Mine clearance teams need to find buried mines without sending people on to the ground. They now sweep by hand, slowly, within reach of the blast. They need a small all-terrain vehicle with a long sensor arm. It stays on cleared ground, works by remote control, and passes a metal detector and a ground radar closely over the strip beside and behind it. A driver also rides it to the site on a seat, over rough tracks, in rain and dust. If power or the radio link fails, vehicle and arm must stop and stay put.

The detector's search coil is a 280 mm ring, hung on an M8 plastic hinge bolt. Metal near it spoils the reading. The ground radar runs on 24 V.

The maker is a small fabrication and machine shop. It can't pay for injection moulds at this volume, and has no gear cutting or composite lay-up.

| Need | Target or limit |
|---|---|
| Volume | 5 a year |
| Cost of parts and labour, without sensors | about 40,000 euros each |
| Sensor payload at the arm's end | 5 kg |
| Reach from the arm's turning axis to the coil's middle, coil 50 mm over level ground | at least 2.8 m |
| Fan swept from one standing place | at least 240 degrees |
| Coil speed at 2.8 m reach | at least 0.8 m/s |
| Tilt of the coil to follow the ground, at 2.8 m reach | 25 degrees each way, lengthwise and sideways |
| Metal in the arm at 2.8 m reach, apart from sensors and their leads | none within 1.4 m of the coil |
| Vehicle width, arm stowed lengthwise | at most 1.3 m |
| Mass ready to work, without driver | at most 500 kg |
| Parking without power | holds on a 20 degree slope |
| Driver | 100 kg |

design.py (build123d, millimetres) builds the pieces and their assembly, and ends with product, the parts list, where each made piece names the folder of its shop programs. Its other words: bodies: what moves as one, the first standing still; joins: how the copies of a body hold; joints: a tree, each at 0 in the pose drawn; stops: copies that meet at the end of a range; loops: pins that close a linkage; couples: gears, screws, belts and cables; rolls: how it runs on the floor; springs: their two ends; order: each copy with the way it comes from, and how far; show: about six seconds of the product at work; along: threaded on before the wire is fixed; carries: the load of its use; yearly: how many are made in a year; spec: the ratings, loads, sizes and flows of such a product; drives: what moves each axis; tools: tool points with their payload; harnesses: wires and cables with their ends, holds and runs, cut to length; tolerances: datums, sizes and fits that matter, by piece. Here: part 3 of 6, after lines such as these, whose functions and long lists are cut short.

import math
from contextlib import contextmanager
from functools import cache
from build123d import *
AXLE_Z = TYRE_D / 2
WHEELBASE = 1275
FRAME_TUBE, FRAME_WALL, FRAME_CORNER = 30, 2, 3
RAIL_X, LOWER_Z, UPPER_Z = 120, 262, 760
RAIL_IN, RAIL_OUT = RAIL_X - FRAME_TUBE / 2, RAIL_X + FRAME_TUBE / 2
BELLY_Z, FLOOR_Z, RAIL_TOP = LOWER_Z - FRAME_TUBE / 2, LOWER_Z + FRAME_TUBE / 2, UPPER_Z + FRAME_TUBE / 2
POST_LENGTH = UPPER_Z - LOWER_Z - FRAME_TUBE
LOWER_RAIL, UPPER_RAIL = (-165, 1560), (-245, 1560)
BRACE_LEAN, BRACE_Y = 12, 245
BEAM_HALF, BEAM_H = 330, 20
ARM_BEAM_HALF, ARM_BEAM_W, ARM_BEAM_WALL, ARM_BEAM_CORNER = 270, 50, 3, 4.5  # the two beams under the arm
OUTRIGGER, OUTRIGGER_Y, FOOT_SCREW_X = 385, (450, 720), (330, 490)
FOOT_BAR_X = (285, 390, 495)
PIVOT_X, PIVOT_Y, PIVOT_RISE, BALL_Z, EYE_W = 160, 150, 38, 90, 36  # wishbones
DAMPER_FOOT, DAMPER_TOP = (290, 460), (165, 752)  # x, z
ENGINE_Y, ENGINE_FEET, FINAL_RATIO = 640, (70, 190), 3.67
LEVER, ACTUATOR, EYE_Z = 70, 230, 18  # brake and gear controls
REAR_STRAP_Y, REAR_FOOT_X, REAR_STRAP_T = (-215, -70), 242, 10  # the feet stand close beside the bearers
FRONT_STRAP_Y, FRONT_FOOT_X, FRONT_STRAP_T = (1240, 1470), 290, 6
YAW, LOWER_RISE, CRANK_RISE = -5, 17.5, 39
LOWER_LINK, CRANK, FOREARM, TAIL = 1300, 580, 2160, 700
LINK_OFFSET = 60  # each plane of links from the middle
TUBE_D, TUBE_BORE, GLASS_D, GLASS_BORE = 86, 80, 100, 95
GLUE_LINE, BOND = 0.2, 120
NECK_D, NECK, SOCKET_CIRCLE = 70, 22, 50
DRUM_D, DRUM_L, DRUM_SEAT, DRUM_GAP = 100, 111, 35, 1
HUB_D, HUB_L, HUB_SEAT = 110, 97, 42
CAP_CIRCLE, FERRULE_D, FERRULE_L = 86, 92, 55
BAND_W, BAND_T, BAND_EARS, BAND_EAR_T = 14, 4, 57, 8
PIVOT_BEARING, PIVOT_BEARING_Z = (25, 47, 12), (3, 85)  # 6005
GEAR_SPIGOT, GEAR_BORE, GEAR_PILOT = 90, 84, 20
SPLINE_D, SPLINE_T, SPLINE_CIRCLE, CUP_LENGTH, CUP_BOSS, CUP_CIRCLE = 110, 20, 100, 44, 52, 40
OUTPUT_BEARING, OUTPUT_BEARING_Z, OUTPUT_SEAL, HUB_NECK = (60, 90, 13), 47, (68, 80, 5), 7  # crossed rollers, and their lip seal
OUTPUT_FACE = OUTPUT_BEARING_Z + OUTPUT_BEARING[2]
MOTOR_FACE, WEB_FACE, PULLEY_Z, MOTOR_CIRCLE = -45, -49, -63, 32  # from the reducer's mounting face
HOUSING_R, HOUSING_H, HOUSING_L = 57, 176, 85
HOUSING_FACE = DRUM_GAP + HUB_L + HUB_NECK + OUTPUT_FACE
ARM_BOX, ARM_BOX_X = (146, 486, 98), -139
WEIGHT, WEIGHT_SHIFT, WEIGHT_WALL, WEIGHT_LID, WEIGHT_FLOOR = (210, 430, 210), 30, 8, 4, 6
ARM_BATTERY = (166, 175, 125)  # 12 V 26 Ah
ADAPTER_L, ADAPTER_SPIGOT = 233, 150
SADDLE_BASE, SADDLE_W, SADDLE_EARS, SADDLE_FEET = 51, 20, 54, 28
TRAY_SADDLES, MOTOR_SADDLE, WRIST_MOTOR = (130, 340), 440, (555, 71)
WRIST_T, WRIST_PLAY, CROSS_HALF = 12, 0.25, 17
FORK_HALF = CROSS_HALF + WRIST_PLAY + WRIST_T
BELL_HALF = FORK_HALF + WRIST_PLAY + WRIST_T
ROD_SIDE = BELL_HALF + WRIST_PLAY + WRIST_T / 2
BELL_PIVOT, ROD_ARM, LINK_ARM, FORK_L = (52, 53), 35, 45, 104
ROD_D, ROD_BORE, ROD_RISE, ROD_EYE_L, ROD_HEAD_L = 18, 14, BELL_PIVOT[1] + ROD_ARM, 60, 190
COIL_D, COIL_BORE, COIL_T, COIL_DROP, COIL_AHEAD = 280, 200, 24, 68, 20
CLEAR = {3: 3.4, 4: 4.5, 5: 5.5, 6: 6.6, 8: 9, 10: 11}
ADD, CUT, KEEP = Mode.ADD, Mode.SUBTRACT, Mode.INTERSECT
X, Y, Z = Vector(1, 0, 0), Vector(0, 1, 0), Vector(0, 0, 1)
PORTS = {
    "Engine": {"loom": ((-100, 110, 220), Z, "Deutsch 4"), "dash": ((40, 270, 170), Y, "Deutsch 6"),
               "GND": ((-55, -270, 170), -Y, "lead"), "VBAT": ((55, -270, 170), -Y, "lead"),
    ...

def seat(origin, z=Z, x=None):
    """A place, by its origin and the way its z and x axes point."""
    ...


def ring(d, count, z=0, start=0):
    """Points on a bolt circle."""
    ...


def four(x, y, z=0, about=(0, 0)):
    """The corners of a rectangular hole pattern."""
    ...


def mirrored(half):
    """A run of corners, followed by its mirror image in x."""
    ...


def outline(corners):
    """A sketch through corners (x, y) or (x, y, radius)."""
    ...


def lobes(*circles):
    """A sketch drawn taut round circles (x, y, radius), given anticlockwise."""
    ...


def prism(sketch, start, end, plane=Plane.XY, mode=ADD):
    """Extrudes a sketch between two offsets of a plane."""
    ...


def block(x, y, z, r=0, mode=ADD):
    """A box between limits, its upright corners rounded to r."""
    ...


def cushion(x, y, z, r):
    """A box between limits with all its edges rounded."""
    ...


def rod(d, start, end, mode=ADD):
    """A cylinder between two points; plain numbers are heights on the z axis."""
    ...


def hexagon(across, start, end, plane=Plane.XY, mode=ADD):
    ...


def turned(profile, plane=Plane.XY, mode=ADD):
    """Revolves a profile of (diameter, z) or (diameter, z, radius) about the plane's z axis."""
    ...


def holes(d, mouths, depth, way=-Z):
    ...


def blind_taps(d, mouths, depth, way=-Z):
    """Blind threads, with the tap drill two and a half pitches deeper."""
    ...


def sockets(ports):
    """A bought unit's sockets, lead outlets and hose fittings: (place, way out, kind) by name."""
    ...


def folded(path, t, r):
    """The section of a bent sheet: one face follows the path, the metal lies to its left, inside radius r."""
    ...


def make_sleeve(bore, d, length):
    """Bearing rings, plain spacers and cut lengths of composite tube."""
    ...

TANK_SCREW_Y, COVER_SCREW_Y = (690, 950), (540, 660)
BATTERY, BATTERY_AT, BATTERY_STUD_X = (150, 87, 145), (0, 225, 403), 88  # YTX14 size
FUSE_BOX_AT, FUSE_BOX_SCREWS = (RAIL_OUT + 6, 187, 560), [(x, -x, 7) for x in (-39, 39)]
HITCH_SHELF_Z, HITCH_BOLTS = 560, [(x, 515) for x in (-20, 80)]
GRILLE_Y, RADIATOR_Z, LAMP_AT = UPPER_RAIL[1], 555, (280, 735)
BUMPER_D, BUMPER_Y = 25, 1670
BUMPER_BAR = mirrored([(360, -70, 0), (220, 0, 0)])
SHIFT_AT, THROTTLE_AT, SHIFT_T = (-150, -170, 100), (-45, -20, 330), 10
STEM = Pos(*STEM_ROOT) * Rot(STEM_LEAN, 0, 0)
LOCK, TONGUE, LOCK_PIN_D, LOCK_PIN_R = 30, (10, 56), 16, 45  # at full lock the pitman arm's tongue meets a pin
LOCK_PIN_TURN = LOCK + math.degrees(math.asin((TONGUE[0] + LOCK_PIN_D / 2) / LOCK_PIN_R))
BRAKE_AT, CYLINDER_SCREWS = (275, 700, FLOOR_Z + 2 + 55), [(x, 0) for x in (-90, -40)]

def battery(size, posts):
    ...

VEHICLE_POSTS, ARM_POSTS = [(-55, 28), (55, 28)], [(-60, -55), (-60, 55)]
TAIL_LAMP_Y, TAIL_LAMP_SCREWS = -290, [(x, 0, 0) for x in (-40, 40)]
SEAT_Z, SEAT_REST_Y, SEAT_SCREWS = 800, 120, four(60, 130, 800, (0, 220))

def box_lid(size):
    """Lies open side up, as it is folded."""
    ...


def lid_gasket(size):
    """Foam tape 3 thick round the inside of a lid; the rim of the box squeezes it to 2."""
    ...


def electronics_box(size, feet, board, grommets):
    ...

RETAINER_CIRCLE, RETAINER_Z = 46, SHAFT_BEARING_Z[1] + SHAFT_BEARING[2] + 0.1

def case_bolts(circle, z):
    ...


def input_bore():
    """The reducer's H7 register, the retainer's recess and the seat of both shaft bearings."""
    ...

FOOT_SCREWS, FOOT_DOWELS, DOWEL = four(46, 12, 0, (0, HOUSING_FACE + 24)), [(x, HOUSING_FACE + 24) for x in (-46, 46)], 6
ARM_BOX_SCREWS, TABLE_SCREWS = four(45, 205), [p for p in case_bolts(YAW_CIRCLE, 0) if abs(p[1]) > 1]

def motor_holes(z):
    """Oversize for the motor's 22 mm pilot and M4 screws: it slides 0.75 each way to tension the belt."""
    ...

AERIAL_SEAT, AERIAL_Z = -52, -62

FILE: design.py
KEY_HOLE, KEY_HOLE_AT, PLUG_GRIP = 5.5, (HOUSING_R, 0, PULLEY_Z + 6), 0.1
COVER_SCREWS = [(x, y, -HOUSING_L) for x, y in mirrored([(36, -36), (51, 20), (51, 94), (51, 168)])]


def housing_outline(inset):
    half = HOUSING_R - inset
    with BuildSketch() as sketch:
        Circle(half)
        with Locations((0, (HOUSING_H - inset) / 2)):
            Rectangle(2 * half, HOUSING_H - inset)
        if inset:
            fillet(sketch.vertices().group_by(Axis.Y)[-1], inset)
    return sketch.sketch


def make_shoulder_housing():
    with BuildPart() as housing:
        prism(housing_outline(0), -HOUSING_L, 0)
        prism(housing_outline(12), -HOUSING_L, WEB_FACE, mode=CUT)  # belt room
        block((-35, 35), (74, 200), (MOTOR_FACE, 0), 12, CUT)  # motor recess
        block((-30, 30), (-60, AERIAL_SEAT), (-HOUSING_L, AERIAL_Z + 22), mode=CUT)
        turned([(0, 0), *input_bore(), (0, WEB_FACE)], mode=CUT)
        motor_holes(MOTOR_FACE)
        blind_taps(5, case_bolts(SPLINE_CIRCLE, 0), 12)
        blind_taps(4, ring(RETAINER_CIRCLE, 3, RETAINER_Z, 90), 10)
        blind_taps(4, COVER_SCREWS, 9, Z)
        blind_taps(8, [(x, HOUSING_H, HOUSING_FACE - y) for x, y, _ in FOOT_SCREWS], 16, -Y)
        holes(DOWEL + 0.02, [(x, HOUSING_H, HOUSING_FACE - y) for x, y in FOOT_DOWELS], 10, -Y)
        holes(8, [(0, AERIAL_SEAT, AERIAL_Z)], 10, Y)
        holes(KEY_HOLE, [KEY_HOLE_AT], 14, -X)  # for the key of the pulley's set screw
    return housing.part


def make_blanking_plug(d):
    """One keeps rain and dust out of the belt room; one in the hollow shaft keeps the gear's grease out of it."""
    with BuildPart() as plug:
        turned([(0, -9), (d - 1, -9), (d + PLUG_GRIP, -8), (d + PLUG_GRIP, 0), (d + 2, 0), (d + 2, 1, 0.5), (0, 1)])
    return plug.part


def make_shoulder_cover():
    with BuildPart() as cover:
        prism(housing_outline(0), -HOUSING_L - 3, -HOUSING_L)
        block((-30, 30), (-60, AERIAL_SEAT), (-100, 0), mode=CUT)
        holes(CLEAR[4], COVER_SCREWS, 3)
    return cover.part


# The sleeve centres on the circular spline, and the bearing's outer ring centres the cap on the sleeve; twelve screws clamp all three to the housing
OUTPUT_D, CAP_JOINT, CAP_TOP, CAP_SCREW_Z = 2 * HOUSING_R, OUTPUT_BEARING_Z + 3, OUTPUT_FACE + HUB_NECK - 1, OUTPUT_FACE + 0.5
OUTPUT_SHOULDER, OUTPUT_SEAT = 82, OUTPUT_BEARING[0] - 0.01  # h6
# A shim under each ring of the bearing is peeled at assembly, until cap and hub pinch that ring by 0.02 to 0.05
SHIM_T = 0.3
SHIM_Z = OUTPUT_BEARING_Z - SHIM_T
SLEEVE_SHIM, FLANGE_SHIM = (OUTPUT_SHOULDER, OUTPUT_BEARING[1], SHIM_T), (OUTPUT_BEARING[0], OUTPUT_SEAL[0], SHIM_T)
OUTPUT_SLEEVE = [(SPLINE_D + 1, 0.5), (OUTPUT_D, 0.5), (OUTPUT_D, CAP_JOINT - 0.5), (OUTPUT_D - 1, CAP_JOINT), (OUTPUT_BEARING[1] + 1, CAP_JOINT), (OUTPUT_BEARING[1], CAP_JOINT - 0.5),
                 (OUTPUT_BEARING[1], SHIM_Z), (OUTPUT_SHOULDER, SHIM_Z), (OUTPUT_SHOULDER, CUP_LENGTH), (88, CUP_LENGTH), (88, SPLINE_T), (SPLINE_D, SPLINE_T), (SPLINE_D, 1)]
OUTPUT_CAP = [(OUTPUT_BEARING[1] + 1, CAP_JOINT), (OUTPUT_D - 1, CAP_JOINT), (OUTPUT_D, CAP_JOINT + 0.5), (OUTPUT_D, CAP_TOP - 1), (OUTPUT_D - 2, CAP_TOP), (OUTPUT_SEAL[1] + 1, CAP_TOP),
              (OUTPUT_SEAL[1], CAP_TOP - 0.5), (OUTPUT_SEAL[1], OUTPUT_FACE), (OUTPUT_BEARING[1], OUTPUT_FACE), (OUTPUT_BEARING[1], CAP_JOINT + 0.5)]
OUTPUT_FLANGE = [(14, CUP_LENGTH - 4), (GEAR_PILOT - 1, CUP_LENGTH - 4), (GEAR_PILOT - 0.04, CUP_LENGTH - 3.5), (GEAR_PILOT - 0.04, CUP_LENGTH), (OUTPUT_SEAL[0], CUP_LENGTH),
                 (OUTPUT_SEAL[0], SHIM_Z), (OUTPUT_SEAT, SHIM_Z), (OUTPUT_SEAT, OUTPUT_FACE - 0.5), (OUTPUT_BEARING[0] - 1, OUTPUT_FACE),
                 (GEAR_PILOT + 1, OUTPUT_FACE), (GEAR_PILOT, OUTPUT_FACE - 0.5), (GEAR_PILOT, OUTPUT_FACE - 5), (14, OUTPUT_FACE - 5)]


def make_output_sleeve():
    with BuildPart() as sleeve:
        turned(OUTPUT_SLEEVE)
        holes(CLEAR[5], case_bolts(SPLINE_CIRCLE, CAP_JOINT), CAP_JOINT - SPLINE_T)
    return sleeve.part


def make_output_cap():
    with BuildPart() as cap:
        turned(OUTPUT_CAP)
        holes(CLEAR[5], case_bolts(SPLINE_CIRCLE, CAP_TOP), CAP_TOP - CAP_JOINT)
        holes(9.5, case_bolts(SPLINE_CIRCLE, CAP_TOP), CAP_TOP - CAP_SCREW_Z)
    return cap.part


def make_output_flange():
    """Carries the bearing's inner ring, clamped between the flexspline and the link's hub."""
    with BuildPart() as flange:
        turned(OUTPUT_FLANGE)
        holes(CLEAR[8], ring(CUP_CIRCLE, 8, OUTPUT_FACE), OUTPUT_FACE - CUP_LENGTH)
    return flange.part


def make_shim(inner, outer, t):
    return make_sleeve(inner + 0.2, outer - 0.2, t)


def tube_socket(seat_x, z, side=1):
    """A register for a tube end's neck, with its four threads."""
    holes(NECK_D, [(side * seat_x, 0, z)], 30, X * side)
    blind_taps(6, [(side * seat_x, y, z + up) for y, up, _ in ring(SOCKET_CIRCLE, 4, 0, 45)], 11, X * -side)


SOCKET_Z, HUB_FLOOR = LINK_OFFSET - DRUM_GAP, 12
HUB_END = HUB_L + HUB_NECK
LINK_HUB = [(59, 0), (HUB_D - 2, 0), (HUB_D, 1), (HUB_D, HUB_L - 1), (HUB_D - 2, HUB_L), (OUTPUT_SEAL[0], HUB_L), (OUTPUT_SEAL[0], HUB_END - 1), (OUTPUT_SEAL[0] - 1, HUB_END),
            (GEAR_PILOT - 0.04, HUB_END), (GEAR_PILOT - 0.04, HUB_END + 3.5), (GEAR_PILOT - 1, HUB_END + 4), (0, HUB_END + 4), (0, HUB_END - HUB_FLOOR), (58, HUB_END - HUB_FLOOR), (58, 0.5)]


def make_link_hub():
    with BuildPart() as hub:
        turned(LINK_HUB)
        holes(CLEAR[8], ring(CUP_CIRCLE, 8, HUB_END), HUB_FLOOR)
        tube_socket(HUB_SEAT, SOCKET_Z)
    return hub.part


ARM_BOX_GROMMETS = [((ARM_BOX[0] / 2, y, 62), X) for y in (-140, -106, -73, 0, 73, 106, 140)] + [((30, -43, 0), -Z)]
ARM_BOX_BOARD = Pos(0, 85, 25) * Rot(0, 0, -90)
COMPUTER_AT, COMPUTER_SCREWS = (0, -115), four(40, 35)


def make_arm_box():
    with BuildPart() as box:
        add(electronics_box(ARM_BOX, ARM_BOX_SCREWS, ARM_BOX_BOARD, ARM_BOX_GROMMETS))
        holes(CLEAR[4], [(x, y + COMPUTER_AT[1], 0) for x, y, _ in COMPUTER_SCREWS], 2, Z)
    return box.part


def make_arm_box_lid():
    return box_lid(ARM_BOX)


def make_arm_box_lid_gasket():
    return lid_gasket(ARM_BOX)


def make_computer():
    with BuildPart() as computer:
        block((-55, 55), (-55, 55), (0, 30), 4)
        for x in (-16, -6, 4, 36, 46):
            block((x - 1.5, x + 1.5), (-52, 52), (30, 36))
        holes(4, COMPUTER_SCREWS, 8, Z)
        sockets(PORTS["Computer"])
    return computer.part


# ================================================================ links
TUBE_END = [(34, 0), (NECK_D - 1, 0), (NECK_D - 0.06, 0.5), (NECK_D - 0.06, NECK - 6), (88, NECK - 6), (89, NECK - 5.5), (89, NECK), (TUBE_BORE - 2 * GLUE_LINE, NECK),
            (TUBE_BORE - 2 * GLUE_LINE, NECK + BOND - 1), (78.6, NECK + BOND), (76.6, NECK + BOND), (76.6, NECK + 2), (62, NECK + 2), (62, 16), (34, 16)]
DRUM_START, HUB_START = DRUM_SEAT + NECK, HUB_SEAT + NECK  # where a tube begins, from the pivot
GLASS_START, GLASS_END = DRUM_START + ADAPTER_L, FOREARM - FORK_L - 8


def make_tube_end():
    with BuildPart() as end:
        turned(TUBE_END)
        holes(CLEAR[6], ring(SOCKET_CIRCLE, 4, 16, 45), 16)
    return end.part


def make_tube_ferrule():
    bore = TUBE_D + 2 * GLUE_LINE
    with BuildPart() as ferrule:
        turned([(bore, 0), (FERRULE_D, 0), (FERRULE_D, FERRULE_L - 1), (FERRULE_D - 2, FERRULE_L), (bore, FERRULE_L)])
    return ferrule.part


def half_clamp(d, wall, ears, ear_t):
    """The section of half a clamp ring with its two ears; it stops 0.5 short of the middle, so that its screws squeeze."""
    with BuildSketch() as half:
        Circle(d / 2 + wall)
        Rectangle(2 * ears, 2 * ear_t)
        fillet(half.vertices().filter_by_position(Axis.X, 1 - ears, ears - 1).filter_by_position(Axis.Y, 1, 10), 3.5)
        Circle(d / 2, mode=CUT)
        with Locations((0, 0.5)):
            Rectangle(3 * ears, d, align=(Align.CENTER, Align.MIN), mode=KEEP)
    return half.sketch


def make_ferrule_clamp():
    """Two of these band each ferrule, where its tube bends most."""
    with BuildPart() as clamp:
        prism(half_clamp(FERRULE_D, BAND_T, BAND_EARS + 6, BAND_EAR_T), 0, BAND_W)
        holes(CLEAR[4], [(BAND_EARS, BAND_EAR_T, BAND_W / 2)], BAND_EAR_T, -Y)
        holes(4, [(-BAND_EARS, BAND_EAR_T, BAND_W / 2)], BAND_EAR_T, -Y)
    return clamp.part


def drum_profile(bore):
    return [(DRUM_D - 2, 0), (DRUM_D, 1), (DRUM_D, DRUM_L - 0.5), (DRUM_D - 1, DRUM_L), (PIVOT_BEARING[1] + 1, DRUM_L), (PIVOT_BEARING[1], DRUM_L - 0.5), *bore]


PIN_SEAT = 40
KIDNEY_R, KIDNEY_W, KIDNEY_ARC, KIDNEY_DEPTH = 36.5, 20, 52, 105
PIN_DRUM = drum_profile([(PIVOT_BEARING[1], PIN_SEAT), (25, PIN_SEAT), (25, 0.5), (26, 0)])
BEARING_DRUM = drum_profile([(PIVOT_BEARING[1], PIVOT_BEARING_Z[0]), (41, PIVOT_BEARING_Z[0]), (41, 0)])


def knuckle_drum(profile, sockets):
    with BuildPart() as drum:
        turned(profile)
        for side in sockets:
            tube_socket(DRUM_SEAT, SOCKET_Z, side)
        with BuildSketch(Plane.XY.offset(DRUM_L)):  # lightening pockets
            for middle in (90, 270) if len(sockets) == 2 else (90, 180, 270):
                with BuildLine(mode=Mode.PRIVATE):
                    arc = CenterArc((0, 0), KIDNEY_R, middle - KIDNEY_ARC / 2, KIDNEY_ARC)
                SlotArc(arc, KIDNEY_W)
        extrude(amount=-KIDNEY_DEPTH, mode=CUT)
        blind_taps(4, ring(CAP_CIRCLE, 4, DRUM_L, 45), 9)
    return drum.part


def make_pin_drum():
    return knuckle_drum(PIN_DRUM, (1,))


def make_bearing_drum():
    return knuckle_drum(BEARING_DRUM, (1, -1))


def make_end_drum():
    return knuckle_drum(BEARING_DRUM, (1,))


BEARINGS_END = PIVOT_BEARING_Z[1] + PIVOT_BEARING[2]
CAP_SPIGOT = DRUM_L - BEARINGS_END - 0.1
CAP_RECESS = 4
DRUM_CAP = [(0, CAP_RECESS), (48, CAP_RECESS), (50, 6), (60, 6), (64, 3), (DRUM_D - 2, 3), (DRUM_D, 2), (DRUM_D, 0), (46.9, 0), (46.9, 0.5 - CAP_SPIGOT),
            (46, -CAP_SPIGOT), (41, -CAP_SPIGOT), (41, 2), (0, 2)]


def make_drum_cap():
    with BuildPart() as cap:
        turned(DRUM_CAP)
        holes(CLEAR[4], ring(CAP_CIRCLE, 4, 3, 45), 3)
    return cap.part


PIN_COLLAR = 2 * DRUM_GAP + PIVOT_BEARING_Z[0]
PIN_SHOULDERS = (1 - PIN_SEAT, 2 * DRUM_GAP + BEARINGS_END - 1)
PIN_THREAD, PIN_SEATS = 13, (24.98, 24.995)  # g6 in the drum, h6 in the bearings
PIN_KEY, PIN_KEY_DEPTH, PIN_NUT_H = 12.1, 14, 9.6  # a 12 mm hexagon key holds the pin while its nuts are tightened


def make_pivot_pin():
    """z = 0 on the pin drum's face; M20 x 1 at both ends."""
    near, far = PIN_SHOULDERS
    with BuildPart() as pin:
        turned([(12, near - PIN_THREAD), (18.4, near - PIN_THREAD), (20, near - PIN_THREAD + 0.8), (20, near - 2), (18.4, near - 2), (18.4, near), (24, near), (PIN_SEATS[0], near + 0.5),
                (PIN_SEATS[0], 0), (31, 0), (31, PIN_COLLAR), (PIN_SEATS[1], PIN_COLLAR), (PIN_SEATS[1], far - 0.5), (24, far), (18.4, far), (18.4, far + 2), (20, far + 2),
                (20, far + PIN_THREAD - 0.8), (18.4, far + PIN_THREAD), (12, far + PIN_THREAD)])
        hexagon(PIN_KEY, near - PIN_THREAD, near - PIN_THREAD + PIN_KEY_DEPTH, mode=CUT)
    return pin.part


INNER_SPACER, BEARINGS_APART = (26, 30), PIVOT_BEARING_Z[1] - PIVOT_BEARING_Z[0] - PIVOT_BEARING[2]


def make_bearing_spacer():
    return make_sleeve(42, 46.8, BEARINGS_APART)


def make_inner_spacer():
    """Between the inner rings, so that the nut clamps them solid against the pin's collar and not through the balls."""
    return make_sleeve(*INNER_SPACER, BEARINGS_APART)


def make_pin_locknut():
    with BuildPart() as nut:  # GUK M20 x 1, with a nylon insert
        turned([(20, 0), (27, 0), (32, 1.5), (32, 6.5), (27, 6.5), (27, PIN_NUT_H, 1), (20, PIN_NUT_H)])
        with PolarLocations(16, 4):
            Box(4, 4, 20, mode=CUT)
    return nut.part


TAIL_HOLE = 300  # where the battery leads enter the tail, from its pivot


def make_tail_tube():
    with BuildPart() as tube:
        add(make_sleeve(TUBE_BORE, TUBE_D, TAIL - DRUM_START - NECK))
        holes(22, [(0, -TUBE_D / 2, TAIL_HOLE - DRUM_START)], 10, Y)
    return tube.part


def make_tube_grommet():
    with BuildPart() as grommet:
        turned([(18, -6.5), (22, -6.5), (23.5, -5), (22, -5), (22, 0), (27, 0), (27, 2), (18, 2)])
    return grommet.part


def make_forearm_adapter():
    end, spigot = ADAPTER_L + ADAPTER_SPIGOT, GLASS_BORE - 2 * GLUE_LINE
    with BuildPart() as adapter:
        turned([(TUBE_BORE, 0), (TUBE_D, 0), (TUBE_D, ADAPTER_L - 40), (104, ADAPTER_L - 16), (104, ADAPTER_L), (spigot, ADAPTER_L), (spigot, end - 1), (93, end),
                (90, end), (90, end - 115), (TUBE_BORE, end - 122)])
    return adapter.part


# ---------------------------------------------------------------- counterweight: origin where the tail meets it, x along the tail
WALL_Z = (WEIGHT_FLOOR - WEIGHT[2] / 2, WEIGHT[2] / 2 - WEIGHT_LID)
WEIGHT_Y = (WEIGHT_SHIFT - WEIGHT[1] / 2, WEIGHT_SHIFT + WEIGHT[1] / 2)
RIM_SCREW_Y = [WEIGHT_SHIFT + y for y in (-195, -65, 65, 195)]
END_MID_Y = (WEIGHT_Y[0] + WEIGHT_WALL / 2, WEIGHT_Y[1] - WEIGHT_WALL / 2)
RIM_SCREWS = [(x, y) for x in (WEIGHT_WALL / 2, WEIGHT[0] - WEIGHT_WALL / 2) for y in RIM_SCREW_Y] + [(WEIGHT[0] / 2, y) for y in END_MID_Y]
CORNER_SCREW_Z = (-65, 65)
ARM_BATTERY_X = WEIGHT[0] - WEIGHT_WALL - ARM_BATTERY[0] / 2 - 0.4
ARM_BATTERY_Y = [WEIGHT_SHIFT + side * (WEIGHT[1] / 2 - WEIGHT_WALL - ARM_BATTERY[1] / 2 - 0.4) for side in (-1, 1)]
STRAP_SCREW_Y, FUSE_AT = (WEIGHT_SHIFT - 18, WEIGHT_SHIFT + 18), (70, WEIGHT_SHIFT)
MAIN_SWITCH_AT = (0, 190, 68)
STRAP_X, STRAP_T, NEST_T, FUSE_SCREWS = ARM_BATTERY_X + 20, 8, 6, [(x, 0, 4) for x in (-28, 28)]


def rim_threads(points):
    blind_taps(4, [(*p, WALL_Z[1]) for p in points], 10)
    blind_taps(4, [(*p, WALL_Z[0]) for p in points], 10, Z)


def weight_wall():
    block((0, WEIGHT_WALL), WEIGHT_Y, WALL_Z)
    rim_threads([(WEIGHT_WALL / 2, y) for y in RIM_SCREW_Y])
    holes(CLEAR[4], [(0, y, z) for y in END_MID_Y for z in CORNER_SCREW_Z], WEIGHT_WALL, X)


def make_weight_front():
    with BuildPart() as wall:
        weight_wall()
        holes(34, [(0, 0, 0)], WEIGHT_WALL, X)
        holes(22.4, [MAIN_SWITCH_AT], WEIGHT_WALL, X)
        holes(6, [(0, y, z) for y, z, _ in ring(SOCKET_CIRCLE, 4, 0, 45)], WEIGHT_WALL, X)
    return wall.part


def make_weight_back():
    with BuildPart() as wall:
        weight_wall()
    return wall.part


def make_weight_end():
    half = WEIGHT[0] / 2 - WEIGHT_WALL
    with BuildPart() as wall:
        block((-half, half), (-WEIGHT_WALL / 2, WEIGHT_WALL / 2), WALL_Z)
        rim_threads([(0, 0)])
        for side in (-1, 1):
            blind_taps(4, [(side * half, 0, z) for z in CORNER_SCREW_Z], 10, X * -side)
    return wall.part


def weight_plate(t):
    block((0, WEIGHT[0]), WEIGHT_Y, (0, t))
    holes(CLEAR[4], [(*p, t) for p in RIM_SCREWS], t)


def make_weight_lid():
    with BuildPart() as lid:
        weight_plate(WEIGHT_LID)
    return lid.part


def make_weight_floor():
    with BuildPart() as floor:
        weight_plate(WEIGHT_FLOOR)
        holes(6, [(STRAP_X, y, WEIGHT_FLOOR) for y in STRAP_SCREW_Y], WEIGHT_FLOOR)
        holes(4, [(FUSE_AT[0] + x, FUSE_AT[1], WEIGHT_FLOOR) for x, _, _ in FUSE_SCREWS], WEIGHT_FLOOR)
    return floor.part


def make_arm_battery():
    return battery(ARM_BATTERY, ARM_POSTS)


def make_battery_nest():
    """Fills the floor beside and between the two batteries."""
    front, back = WEIGHT_WALL + 0.4, WEIGHT[0] - WEIGHT_WALL - 0.4
    end, shoulder = WEIGHT[1] / 2 - front, back - ARM_BATTERY[0] - 0.4
    with BuildPart() as nest:
        half = [(front, end), (shoulder, end), (shoulder, end - ARM_BATTERY[1] - 0.4, 3), (back, end - ARM_BATTERY[1] - 0.4)]
        prism(Pos(0, WEIGHT_SHIFT) * outline(half + [(c[0], -c[1], *c[2:]) for c in reversed(half)]), 0, NEST_T)
        holes(CLEAR[4], [(FUSE_AT[0] + x, FUSE_AT[1], NEST_T) for x, _, _ in FUSE_SCREWS], NEST_T)
        holes(8, [(STRAP_X, y, NEST_T) for y in STRAP_SCREW_Y], NEST_T)
    return nest.part


def make_battery_strap():
    with BuildPart() as strap:
        block((-15, 15), (WEIGHT_SHIFT - 130, WEIGHT_SHIFT + 130), (0, STRAP_T), 5)
        holes(CLEAR[6], [(0, y, STRAP_T) for y in STRAP_SCREW_Y], STRAP_T)
    return strap.part


def make_main_switch():
    with BuildPart() as switch:
        turned([(0, 6), (20, 6), (20, 3), (27, 3), (28, 2), (28, 0), (22, 0), (22, -18), (20, -18), (20, -32), (0, -32)])
        cushion((-16, 16), (-3, 3), (5, 18), 2)
    return switch.part


def make_main_switch_nut():
    with BuildPart() as nut:
        hexagon(25, 0, 3)
        rod(22, 0, 3, CUT)
    return nut.part


def make_fuse_holder():
    with BuildPart() as holder:
        block((-34, 34), (-12, 12), (0, 4), 4)
        block((-22, 22), (-12, 12), (0, 30), 3)
        holes(CLEAR[4], FUSE_SCREWS, 4)
    return holder.part


# ---------------------------------------------------------------- what the links carry. A saddle has its tube along z and its base toward -y
def make_tube_saddle():
    with BuildPart() as saddle:
        prism(outline(mirrored([(SADDLE_EARS + 7, -0.5), (SADDLE_EARS + 7, -20, 3), (36, -SADDLE_BASE, 3)])), -SADDLE_W / 2, SADDLE_W / 2)
        rod(TUBE_D, -SADDLE_W, SADDLE_W, CUT)
        blind_taps(5, [(x, -0.5, 0) for x in (-SADDLE_EARS, SADDLE_EARS)], 11, -Y)
        blind_taps(5, [(x, -SADDLE_BASE, 0) for x in (-SADDLE_FEET, SADDLE_FEET)], 12, Y)
    return saddle.part


def make_saddle_cap():
    with BuildPart() as cap:
        prism(half_clamp(TUBE_D, 3, SADDLE_EARS + 7, 6), -SADDLE_W / 2, SADDLE_W / 2)
        holes(CLEAR[5], [(x, 6, 0) for x in (-SADDLE_EARS, SADDLE_EARS)], 6, -Y)
    return cap.part


HOOD_HALF, HOOD_DEPTH, HOOD_SHIFT, CAMERA_DROP = 60, 118, -8, 92


def make_camera_hood():
    """Hangs from z = 0, x along the link."""
    with BuildPart() as hood:
        path = [(HOOD_SHIFT + HOOD_HALF, -HOOD_DEPTH), (HOOD_SHIFT + HOOD_HALF, 0), (HOOD_SHIFT - HOOD_HALF, 0), (HOOD_SHIFT - HOOD_HALF, -HOOD_DEPTH)]
        prism(folded(path, 2, 2), -90, 100, Plane.YZ)
        prism(outline([(-80, 1), (60, 1), (60, -12), (98, -62, 10), (88, -HOOD_DEPTH, 10), (20, -HOOD_DEPTH, 10), (-80, -16)]), -120, 120, Plane.XZ, KEEP)
        holes(CLEAR[5], [(0, y, 0) for y in (-SADDLE_FEET, SADDLE_FEET)], 2)
        holes(CLEAR[4], [(x, 120, -CAMERA_DROP) for x in (40, 66)], 240, -Y)
    return hood.part


def make_stereo_camera():
    half = HOOD_HALF - 2
    with BuildPart() as camera:
        block((-22, 22), (-half, half), (-22, 24), 4)
        for y in (-42, 42):
            turned([(0, -24), (16, -24), (20, -28), (26, -28), (26, -20), (0, -20)], Plane((0, y, 0)))
        for side in (-1, 1):
            holes(4, [(x, side * half, 0) for x in (-13, 13)], 8, Y * -side)
        sockets(PORTS["Stereo camera"])
    return camera.part


DETECTOR_AT, ANALYSER_AT = (205, 5), (500, 25)
DETECTOR_SCREWS, ANALYSER_SCREWS = four(45, 42), four(52, 62)
TRAY_T, ANALYSER_H = 3, 160


def make_instrument_tray():
    with BuildPart() as tray:
        prism(outline([(100, -48, 8), (598, -48, 8), (598, 98, 8), (400, 98, 20), (340, 58, 20), (100, 58, 8)]), -TRAY_T, 0)
        holes(CLEAR[5], [(x, y, 0) for x in TRAY_SADDLES for y in (-SADDLE_FEET, SADDLE_FEET)], TRAY_T)
        for (x0, y0), pattern in ((DETECTOR_AT, DETECTOR_SCREWS), (ANALYSER_AT, ANALYSER_SCREWS)):
            holes(CLEAR[4], [(x0 + x, y0 + y, 0) for x, y, _ in pattern], TRAY_T)
        block((435, 565), (-22, 72), (-TRAY_T, 0), 15, CUT)
    return tray.part


def hanging_feet(pattern):
    for x, y, _ in pattern:
        rod(12, (x, y, -32), (x, y, 0))
    holes(4, pattern, 10)


def make_detector_controller():
    with BuildPart() as box:
        cushion((-115, 115), (-52, 52), (-145, -20), 16)
        for x in (-60, -20, 20, 60):
            cushion((x - 4, x + 4), (-54, 54), (-135, -30), 1.5)
        hanging_feet(DETECTOR_SCREWS)
        sockets(PORTS["Detector controller"])
    return box.part


def make_radar_analyser():
    with BuildPart() as box:
        cushion((-100, 100), (-72, 72), (-ANALYSER_H, -24), 8)
        hanging_feet(ANALYSER_SCREWS)
        for y in (-58, 55):  # carrying handle
            prism(outline([(60, 10 - ANALYSER_H), (88, 10 - ANALYSER_H), (112, -335), (84, -335)]), -y - 3, -y, Plane.XZ)
        rod(18, (98, -57, -324), (98, 57, -324))
        sockets(PORTS["Radar analyser"])
    return box.part


SLIT, RING_R, LUG_HALF, HORN_HALF = 4, GLASS_D / 2 + 9, 12.5, 16.5
RING_SCREW_Y, ROD_SLOT = -66, (-25, 1, 22.6)  # the slot takes the arc of the cranks, and lets a rod's ferrule pass


def split_ring(t, horns):
    """Grips the glass-fibre tube by a screw across its slit; y points away from the slit. Horns are (x, top)."""
    with BuildSketch() as plan:
        with Locations(Rot(0, 0, -90)):
            Circle(RING_R)
        for x, top, half in (*((*horn, HORN_HALF) for horn in horns), (0, RING_SCREW_Y - 8, LUG_HALF)):
            add(outline([(x - half, 0), (x + half, 0), (x + half, top, 2), (x - half, top, 2)]))
        fillet([v for v in plan.vertices() if abs(math.hypot(v.X, v.Y) - RING_R) < 0.01], 4)
    prism(plan.sketch, 0, t)
    rod(GLASS_D, 0, t, CUT)
    block((-SLIT / 2, SLIT / 2), (-75, -45), (0, t), mode=CUT)
    holes(CLEAR[5], [(LUG_HALF, RING_SCREW_Y, t / 2)], LUG_HALF, -X)
    holes(5, [(0, RING_SCREW_Y, t / 2)], LUG_HALF, -X)


def make_rod_guide():
    """Closes round both push rods at half their length, so that they don't buckle."""
    low, high, width = ROD_SLOT
    with BuildPart() as guide:
        split_ring(WRIST_T, [(x, ROD_RISE + 15) for x in (-ROD_SIDE, ROD_SIDE)])
        for x in (-ROD_SIDE, ROD_SIDE):
            prism(lobes((x, ROD_RISE + low, width / 2), (x, ROD_RISE + high, width / 2)), 0, WRIST_T, mode=CUT)
    return guide.part


MAST_FOOT, MAST_L, MAST_D, MAST_STUD = 80, 277, 25, 28


def make_mast_collar():
    with BuildPart() as collar:
        split_ring(20, [(0, MAST_FOOT)])
        holes(12, [(0, MAST_FOOT, 10)], MAST_FOOT - 45, -Y)
    return collar.part


def make_lead_mast():
    with BuildPart() as mast:
        turned([(0, -MAST_STUD), (10, -MAST_STUD), (12, 1 - MAST_STUD), (12, -3.15), (9.6, -3.15), (9.6, 0), (MAST_D, 0), (MAST_D, MAST_L - 1), (MAST_D - 2, MAST_L), (0, MAST_L)])
    return mast.part


# ================================================================ wrist drives: x along the front link, y away from it, z across
GEAR_HEAD, GEAR_SCREW_X, CRANK_T = 24, (-42, -22), 14

CRANK_FACE = BELL_HALF - CRANK_T
GEAR_SIDE = CRANK_FACE - 1 - GEAR_HEAD / 2


def make_wrist_motor_plate():
    with BuildPart() as plate:
        block((MOTOR_SADDLE - 12, WRIST_MOTOR[0] - 14), (-35, 35), (0, 4), 6)
        holes(CLEAR[5], [(MOTOR_SADDLE, y, 4) for y in (-SADDLE_FEET, SADDLE_FEET)], 4)
        holes(CLEAR[4], [(WRIST_MOTOR[0] + x, y, 4) for x in GEAR_SCREW_X for y in (-GEAR_SIDE, GEAR_SIDE)], 4)
    return plate.part


def make_wrist_gearmotor():
    with BuildPart() as motor:
        block((-50, 18), (-16, 16), (-GEAR_HEAD / 2, GEAR_HEAD / 2), 5)
        rod(23, (-165, 1, 0), (-50, 1, 0))  # with the brake at its far end
        rod(10.06, -12, 12, CUT)
        holes(4, [(x, -16, 0) for x in GEAR_SCREW_X], 8, Y)
        sockets(PORTS["Wrist gearmotor"])
    return motor.part


def make_wrist_output():
    face = GEAR_HEAD / 2 + 1
    with BuildPart() as shaft:
        rod(10, -11, face + CRANK_T)
        block((-5, 5), (-6, -4), (face, face + CRANK_T), mode=CUT)
    return shaft.part


def make_wrist_crank():
    with BuildPart() as crank:
        prism(lobes((0, 0, 12), (0, ROD_ARM, 10)), -CRANK_T / 2, CRANK_T / 2)
        rod(10, -CRANK_T, CRANK_T, CUT)
        holes(8, [(0, ROD_ARM, CRANK_T / 2)], CRANK_T)
        holes(PIN_BORE, [(0, ROD_ARM, CRANK_T / 2)], PIN_PILOT)
        holes(5, [(0, -12, 0)], 8, Y)
    return crank.part


def make_crank_screw():
    with BuildPart() as screw:
        rod(5, -8, 0)
        hexagon(2.5, -2, 0, mode=CUT)
    return screw.part


ROD_DROP = WRIST_MOTOR[1] + ROD_ARM - ROD_RISE
PIN_BORE, PIN_PILOT = 10, 5  # each wrist pin's full shank sits in a counterbore, so that its thread takes no bending
ROD_SOCKET, ROD_FERRULE_D = ROD_D + 0.5, ROD_D + 4
ROD_LENGTH = FOREARM - BELL_PIVOT[0] + WRIST_MOTOR[0] - ROD_HEAD_L - ROD_EYE_L - 2 * 8


def make_rod_head():
    low = -ROD_DROP
    with BuildPart() as head:
        prism(outline([(10, -10, 9), (10, 10, 9), (-45, 10, 30), (-135, low + 7, 30), (-ROD_HEAD_L, low + 7), (-ROD_HEAD_L, low - 7), (-130, low - 7, 30), (-42, -10, 30)]), -WRIST_T / 2, WRIST_T / 2)
        rod(PIN_BORE, -WRIST_T, WRIST_T, CUT)
        blind_taps(6, [(-ROD_HEAD_L, low, 0)], 16, X)
    return head.part


def make_rod_ferrule():
    with BuildPart() as ferrule:
        turned([(0, -14), (4.8, -14), (6, -13.4), (6, -2), (4.6, -2), (4.6, 0), (ROD_FERRULE_D - 1, 0), (ROD_FERRULE_D, 0.5), (ROD_FERRULE_D, 50),
                (ROD_SOCKET, 50), (ROD_SOCKET, 8), (0, 8)])
    return ferrule.part


# ---------------------------------------------------------------- the wrist, without metal
EYE_SCALLOP, EYE_SCALLOP_AT = 18, (33, -12.5)  # passes the head of the bell crank's pin at the end of the stroke


def make_rod_eye():
    with BuildPart() as eye:
        prism(outline([(-9, -9, 8), (ROD_EYE_L, -9), (ROD_EYE_L, 9), (-9, 9, 8)]), -WRIST_T / 2, WRIST_T / 2)
        rod(PIN_BORE, -WRIST_T, WRIST_T, CUT)
        holes(EYE_SCALLOP, [(*EYE_SCALLOP_AT, WRIST_T / 2)], WRIST_T)
        blind_taps(6, [(ROD_EYE_L, 0, 0)], 16, -X)
    return eye.part


PIN_GRIP = WRIST_T + 2 * WRIST_PLAY
PIN_NECK, PIN_RELIEF, PIN_TIP, PIN_SHANK = 6.3, 1.85, 13, PIN_GRIP + PIN_PILOT
WRIST_PIN = [(0, 5), (14, 5), (15, 4.5), (15, 0), (PIN_BORE - 0.08, 0), (PIN_BORE - 0.08, -PIN_SHANK), (PIN_NECK, -PIN_SHANK), (PIN_NECK, -PIN_SHANK - PIN_RELIEF),
             (8, -PIN_SHANK - PIN_RELIEF), (8, 0.7 - PIN_GRIP - PIN_TIP), (6.6, -PIN_GRIP - PIN_TIP), (0, -PIN_GRIP - PIN_TIP)]


def make_wrist_pin():
    with BuildPart() as pin:
        turned(WRIST_PIN)
        for side in (-1, 1):
            block(sorted((side * 5, side * 8)), (-8, 8), (1, 5), mode=CUT)  # spanner flats
    return pin.part


LEVEL = Vector(-math.cos(math.radians(CRANK_RISE)), math.sin(math.radians(CRANK_RISE)))  # straight ahead of the head, seen from the link
LINK_SIDE, LINK_LENGTH = BELL_HALF + 10, math.hypot(*BELL_PIVOT)
FORK_SCREWS, FORK_GAP, PLUG_FLOOR = four(14, 15), 38, 13
WRIST_PLUG = [(0, 0), (103, 0), (104, 0.5), (104, 8), (GLASS_BORE - 0.4, 8), (GLASS_BORE - 0.4, 57), (93, 58), (70, 58), (70, PLUG_FLOOR), (0, PLUG_FLOOR)]
PLUG_SCREWS = [ring(GLASS_D, 1, z, a)[0] for a in (60, 180, 300) for z in (24, 42)]


def bell_crank(side):
    tip = LEVEL * LINK_ARM
    with BuildPart() as crank:
        prism(lobes((0, 0, 11), (0, ROD_ARM, 9), (tip.X, tip.Y, 8)), -WRIST_T / 2, WRIST_T / 2)
        rod(PIN_BORE, -WRIST_T, WRIST_T, CUT)
        holes(8, [(0, ROD_ARM, WRIST_T / 2)], WRIST_T)
        holes(PIN_BORE, [(0, ROD_ARM, side * WRIST_T / 2)], PIN_PILOT, Z * -side)
        holes(4, [(tip.X, tip.Y, WRIST_T / 2)], WRIST_T)
    return crank.part


def make_left_bell_crank():
    return bell_crank(-1)


def make_right_bell_crank():
    return bell_crank(1)


def make_glass_tube():
    with BuildPart() as tube:  # z runs up from the wrist plug's face
        add(Pos(0, 0, 8) * make_sleeve(GLASS_BORE, GLASS_D, GLASS_END - GLASS_START))
        for x, y, z in PLUG_SCREWS:
            holes(CLEAR[5], [(x, y, z)], 5, Vector(-x, -y, 0))
    return tube.part


def make_wrist_plug():
    with BuildPart() as plug:
        turned(WRIST_PLUG)
        holes(CLEAR[6], FORK_SCREWS, PLUG_FLOOR, Z)
        for x, y, z in PLUG_SCREWS:
            holes(5, [(x, y, z)], 18, Vector(-x, -y, 0))
    return plug.part


def make_wrist_fork():
    x, y = BELL_PIVOT
    with BuildPart() as fork:
        prism(outline([(-11, -11, 10), (42, -11, 20), (78, -22, 20), (FORK_L, -22), (FORK_L, 22), (82, 22, 12), (x + 10, y + 11, 9), (x - 8, y + 11, 9), (33, 11, 12), (-11, 11, 10)]),
              -FORK_HALF, FORK_HALF)
        gap = CROSS_HALF + WRIST_PLAY
        prism(outline([(-15, -gap), (FORK_GAP, -gap, 6), (FORK_GAP, gap, 6), (-15, gap)]), -60, 30, Plane.XZ, CUT)
        rod(PIN_BORE, -FORK_HALF, FORK_HALF, CUT)
        for side in (-1, 1):
            blind_taps(8, [(x, y, side * FORK_HALF)], PIN_TIP + 2, Z * -side)
            holes(PIN_BORE, [(x, y, side * FORK_HALF)], PIN_PILOT, Z * -side)
        blind_taps(6, [(FORK_L, up, across) for up, across, _ in FORK_SCREWS], 14, -X)
    return fork.part


def make_wrist_cross():
    with BuildPart() as cross:
        block((-CROSS_HALF, CROSS_HALF), (-CROSS_HALF, CROSS_HALF), (-9, 9), 3)
        for way in (X, Y):
            holes(8, [way * CROSS_HALF], 2 * CROSS_HALF, -way)
        for way in (X, Y, -X, -Y):
            holes(PIN_BORE, [way * CROSS_HALF], PIN_PILOT, -way)
    return cross.part


def make_ball_link():
    with BuildPart() as link:
        block((7, LINK_LENGTH - 7), (-3.5, 3.5), (-2.5, 2.5))
        for x in (0, LINK_LENGTH):
            rod(19, (x, 0, -2.5), (x, 0, 2.5))
            with Locations((x, 0, 0)):
                Sphere(7.05, mode=CUT)
    return link.part


def make_link_ball():
    with BuildPart() as ball:
        Sphere(7)
        rod(7.4, -10, 10)
        rod(12, -10, -8)
        rod(4.2, -10, 10, CUT)
    return ball.part


# the head: origin in the wrist's centre, x ahead, z up
HOLDER_TOP, HOLDER_EARS, COIL_BOLT, RADAR_BOLTS = 20 - COIL_DROP, 9, (-8, 10 - COIL_DROP), [(x, 10 - COIL_DROP) for x in (28, 46)]
EAR_NECK, EAR_RELIEF, EAR_ROUND = 8, (-25, -10), 4  # the rear ear swings between the fork's cheeks at full pitch and roll
RADAR_AT, RADAR_SCREWS, RADAR_BARS = (245, 15), [(x, z) for x in (-28, 28) for z in (-55, 45)], [(130, -30), (185, 45)]


def make_coil_holder():
    near = CROSS_HALF + WRIST_PLAY
    with BuildPart() as holder:
        block((-34, 56), (-BELL_HALF, BELL_HALF), (-COIL_DROP, HOLDER_TOP), 3)
        for side in (-1, 1):
            block(sorted((side * near, side * FORK_HALF)), (-8.5, 8.5), (HOLDER_TOP, HOLDER_EARS))
            (low, high), neck = EAR_RELIEF, side * EAR_NECK / 2
            prism(outline([(side * 12, low), (neck, low, EAR_ROUND), (neck, high, EAR_ROUND), (side * 12, high)]), -FORK_HALF, -near, Plane.YZ, CUT)
            block((LINK_ARM - 7, LINK_ARM + 7), sorted((side * (BELL_HALF - WRIST_T), side * BELL_HALF)), (HOLDER_TOP, HOLDER_EARS - 3))
            holes(4, [(LINK_ARM, side * BELL_HALF, 0)], WRIST_T, Y * -side)
            blind_taps(5, [(x, side * BELL_HALF, z) for x, z in RADAR_BOLTS], 12, Y * -side)
        holes(PIN_BORE, [(-FORK_HALF, 0, 0)], 2 * FORK_HALF, X)
        holes(8.2, [(COIL_BOLT[0], BELL_HALF, COIL_BOLT[1])], 2 * BELL_HALF, -Y)  # the coil's M8 hinge bolt
    return holder.part


def make_search_coil():
    top, (x, z) = -COIL_DROP, COIL_BOLT
    with BuildPart() as coil:
        turned([(COIL_BORE, top - COIL_T, 3), (COIL_D, top - COIL_T, 3), (COIL_D, top, 8), (COIL_BORE, top, 8)], Plane((COIL_AHEAD, 0, 0)))
        block((COIL_AHEAD - 112, COIL_AHEAD + 112), (-BELL_HALF - 7, BELL_HALF + 7), (top - 12, top))
        for y in (-BELL_HALF - 7, BELL_HALF):
            prism(outline([(x - 34, top - 1), (x + 24, top - 1), (x, z + 24, 10)]), y, y + 7, Plane.XZ)
        holes(8.2, [(x, 60, z)], 120, -Y)
        sockets(PORTS["Search coil"])
    return coil.part


def make_radar_cheek():
    with BuildPart() as cheek:
        prism(outline([(19, -66, 3), (290, -66, 8), (290, 76, 8), (172, 76, 15), (105, -34, 30), (19, -48, 3)]), -3, 3, Plane.XZ)
        prism(outline([(152, -44, 6), (200, -44, 6), (200, 30, 6), (184, 26, 6)]), -3, 3, Plane.XZ, CUT)
        prism(outline([(215, -22, 6), (275, -22, 6), (275, 42, 6), (215, 42, 6)]), -3, 3, Plane.XZ, CUT)
        screws = RADAR_BOLTS + RADAR_BARS + [(RADAR_AT[0] + x, RADAR_AT[1] + z) for x, z in RADAR_SCREWS]
        holes(CLEAR[5], [(x, 3, z) for x, z in screws], 6, -Y)
    return cheek.part


def make_radar_bar():
    with BuildPart() as bar:
        rod(15, -BELL_HALF, BELL_HALF)
        for side in (-1, 1):
            blind_taps(5, [(0, 0, side * BELL_HALF)], 12, Z * -side)
    return bar.part


def make_radar_aerial():
    with BuildPart() as aerial:
        for x in (-28, 28):
            block((x - 8, x + 8), (-BELL_HALF, BELL_HALF), (-95, 95), 2)
        block((-28, 28), (-20, 20), (-70, 30))
        for side in (-1, 1):
            holes(5, [(x, side * BELL_HALF, z) for x, z in RADAR_SCREWS], 12, Y * -side)
        sockets(PORTS["Radar aerial"])
    return aerial.part


# ================================================================ where each copy goes, and in which order
places, bodies, joins, joints, loops, couples, drives, order = {}, {"chassis": []}, [], [], [], [], [], []
stops, springs, fasteners, benches = [], [], {}, [order]


def xyz(v):
    return [round(c, 4) for c in Vector(v)]


def point(place, *at):
    return (place * Pos(*at)).position


def way(place, direction=Z):
    return point(place, *direction) - place.position


def copy(piece, place, body="chassis"):
    places.setdefault(piece, []).append(place)
    name = f"{piece}-{len(places[piece])}"
    bodies.setdefault(body, []).append(name)
    return name


def step(names, direction=None, travel=0, **how):
    if direction is not None:
        how.update({"from": xyz(direction), "travel": travel})
    benches[-1].append({"put": list(names), **how})
    return names


def put(piece, place, direction=None, travel=0, body="chassis", **how):
    return step([copy(piece, place, body)], direction, travel, **how)[0]


def join(name, kind, *others):
    joins.extend([name, other, kind] for other in others)
    return name


@contextmanager
def group(name, direction=None, travel=0, **how):
    """What is put inside is built aside, and then goes on as one."""
    benches.append([])
    yield
    steps = benches.pop()
    benches[-1].append({"group": name, "steps": steps})
    step(["@" + name], direction, travel, **how)


SCREW_KINDS = {"Cap screw": "ISO4762", "Button screw": "ISO7380", "Hex bolt": "ISO4017", "Nylon screw": "ISO4762"}


def screws(kind, d, length, place, heads, out=Z, body="chassis", aside=None):
    """Screws whose heads bear at points of a place, and come out along one of its directions."""
    piece = f"{kind} M{d}x{length}"
    fasteners[piece] = (kind, d, length)
    names = [copy(piece, place * seat(p, out), body) for p in heads]
    if aside:
        return step(names, path=[xyz(way(place, out) * (length + 2)), *aside])
    return step(names, way(place, out), length + 5)


def joint(name, kind, on, moves, at, axis, limits=None, **more):
    joints.append({"name": name, "type": kind, "on": on, "moves": moves, "at": xyz(at), "axis": xyz(axis), **({"range": limits} if limits else {}), **more})


def loop(a, b, at, axis=None):
    loops.append({"between": [a, b], "at": xyz(at), **({"type": "ball"} if axis is None else {"axis": xyz(axis)})})


HERE = Location()
SIDES = {-1: "left", 1: "right"}

# ---------------------------------------------------------------- frame, MIG welded
lower_rail, upper_rail, posts, braces, outriggers, open_ends = {}, {}, {}, {}, {}, []
engine_plate = put("Engine plate", Pos(0, ENGINE_Y, BELLY_Z))
for s in SIDES:
    lower_rail[s] = join(put("Lower rail", Pos(s * RAIL_X, 0, LOWER_Z), Z, 40), "weld", engine_plate)
DRIVE_PLATES = Pos(0, 0, BELLY_Z), Pos(0, WHEELBASE, BELLY_Z) * Rot(0, 0, 180)
for plate in DRIVE_PLATES:
    join(put("Drive plate", plate, -Z, 20), "weld", *lower_rail.values())
for s in SIDES:
    for y in (-PIVOT_Y, PIVOT_Y, WHEELBASE - PIVOT_Y, WHEELBASE + PIVOT_Y, GRILLE_Y - 15):
        posts[s, y] = join(put("Frame post", Pos(s * RAIL_X, y, FLOOR_Z), X * s, 40), "weld", lower_rail[s])
    braces[s] = join(put("Frame brace", Pos(s * RAIL_X, BRACE_Y, FLOOR_Z + POST_LENGTH / 2) * Rot(BRACE_LEAN, 0, 0), X * s, 40), "weld", lower_rail[s])
    upper_rail[s] = join(put("Upper rail", Pos(s * RAIL_X, 0, UPPER_Z), Z, 40), "weld", braces[s], *(p for (side, _), p in posts.items() if side == s))


def cross_tube(place, between):
    return join(put("Cross tube", place, Z, 50), "weld", *between)


tail_tie, _ = (cross_tube(Pos(0, y, UPPER_Z), upper_rail.values()) for y in (UPPER_RAIL[0] + 15, 380))
TAIL_LAMP = Pos(0, TAIL_LAMP_Y, UPPER_Z - FRAME_TUBE / 2)
join(put("Lamp tab", TAIL_LAMP, -Z, 20), "weld", tail_tie)
tube = cross_tube(Pos(0, -PIVOT_Y, HITCH_SHELF_Z - 20), [posts[s, -PIVOT_Y] for s in SIDES])
join(put("Hitch shelf", HERE, Z, 80), "weld", tube)
tube = cross_tube(Pos(0, PIVOT_Y, BATTERY_AT[2] - 18), [posts[s, PIVOT_Y] for s in SIDES])
join(put("Battery tray", Pos(*BATTERY_AT), Z, 20), "weld", tube, put("Battery rim", Pos(*BATTERY_AT), Z, 20))
tube = cross_tube(STEM * Pos(0, 185, -5), [posts[s, WHEELBASE + PIVOT_Y] for s in SIDES])
stem_plate = join(put("Lower stem plate", STEM * Pos(0, 0, 10), way(STEM), 20), "weld", tube)
for s in SIDES:
    join(put("Lock pin", STEM * Rot(0, 0, s * LOCK_PIN_TURN) * Pos(0, LOCK_PIN_R, -6), -way(STEM), 10), "weld", stem_plate)
tube = cross_tube(STEM * Pos(0, 80, 310), upper_rail.values())
STEERING_DRIVE = STEM * Pos(0, 0, 325)
join(put("Upper stem plate", STEERING_DRIVE, way(STEM), 20), "weld", tube)
for piece, post, rows, foot_x, half, size in (("Arm beam", "Rear rack post", REAR_STRAP_Y, REAR_FOOT_X, ARM_BEAM_HALF, "50x20"),
                                              ("Rack beam", "Front rack post", FRONT_STRAP_Y, FRONT_FOOT_X, BEAM_HALF, "30x20")):
    for y in rows:
        beam = join(put(piece, Pos(0, y, RAIL_TOP + BEAM_H / 2), Z, 40), "weld", *upper_rail.values())
        for s in SIDES:
            join(put(post, Pos(s * foot_x, y, RAIL_TOP + BEAM_H), Z, 20), "weld", beam)
            open_ends.append((beam, size, (s * half, y, RAIL_TOP + BEAM_H / 2), X * s))
FUSE_BOX = seat(FUSE_BOX_AT, X, Y)
join(put("Fuse box plate", FUSE_BOX, X, 20), "weld", posts[1, PIVOT_Y], braces[1])
for s in SIDES:
    join(put("Seat rest", Pos(s * RAIL_X, SEAT_REST_Y, RAIL_TOP), Z, 20), "weld", upper_rail[s])
    for y in OUTRIGGER_Y:
        outriggers[s, y] = join(put("Outrigger", seat((0, y, LOWER_Z), Z, X * s), X * s, 20), "weld", lower_rail[s])
    for x in FOOT_BAR_X:
        join(put("Foot bar", Pos(s * x, 0, LOWER_Z), Z, 40), "weld", *(outriggers[s, y] for y in OUTRIGGER_Y))
    for axle in (0, WHEELBASE):
        for y in (axle - PIVOT_Y, axle + PIVOT_Y):
            join(put("Wishbone bracket", seat((s * RAIL_OUT, y, AXLE_Z + PIVOT_RISE), Z, X * s), X * s, 20), "weld", posts[s, y])
        join(put("Damper bracket", seat((s * RAIL_OUT, axle, DAMPER_TOP[1]), Z, X * s), X * s, 20), "weld", upper_rail[s])
grille = join(put("Grille", Pos(0, GRILLE_Y, 0), Y, 20), "weld", *(posts[s, GRILLE_Y - 15] for s in SIDES))
hoops = [join(put("Bumper hoop", Pos(s * 112, 0, 0), Y, 20), "weld", grille) for s in SIDES]
for z in (440, 580):
    bar = join(put("Bumper bar", Pos(0, BUMPER_Y + BUMPER_D, z), Y, 100), "weld", *hoops)
    for end, before in (BUMPER_BAR[:2], BUMPER_BAR[:1:-1]):
        open_ends.append((bar, "25", Vector(0, BUMPER_Y + BUMPER_D, z) + end, (Vector(end) - before).normalized()))


def rivet_nuts(wall, mouths, out, d=5, body="chassis"):
    for nut in step([copy(f"Rivet nut M{d}", seat(p, -out), body) for p in mouths], out, 15):
        join(nut, "crimp", wall)


def tube_plug(tube, size, mouth, out):
    join(put("Tube plug " + size, seat(mouth, out, Z.cross(out)), out, 14), "press", tube)


for s in SIDES:
    rivet_nuts(upper_rail[s], [(s * RAIL_X, y, RAIL_TOP) for y in TANK_SCREW_Y], Z)
    rivet_nuts(upper_rail[s], [(s * RAIL_OUT, y, UPPER_Z) for y in COVER_SCREW_Y], X * s)
    for y in OUTRIGGER_Y:
        rivet_nuts(outriggers[s, y], [(s * x, y, FLOOR_Z) for x in FOOT_SCREW_X], Z)
        open_ends.append((outriggers[s, y], "30x30", (s * (RAIL_OUT + OUTRIGGER), y, LOWER_Z), X * s))
    open_ends += [(lower_rail[s], "30x30", (s * RAIL_X, LOWER_RAIL[0], LOWER_Z), -Y), (upper_rail[s], "30x30", (s * RAIL_X, UPPER_RAIL[0], UPPER_Z), -Y)]
for open_end in open_ends:
    tube_plug(*open_end)

# ---------------------------------------------------------------- power train
ENGINE = Pos(0, ENGINE_Y, AXLE_Z)
SHIFT, THROTTLE = ENGINE * seat(SHIFT_AT, -X, -Y), ENGINE * seat(THROTTLE_AT, -X, -Y)
BRAKE = seat(BRAKE_AT, X, Y)


def actuator_post(place):
    put("Actuator post", place * Pos(-ACTUATOR, LEVER, 0), way(place), 20)
    screws("Button screw", 6, 12, place, [(-ACTUATOR, LEVER, -5)], -Z)
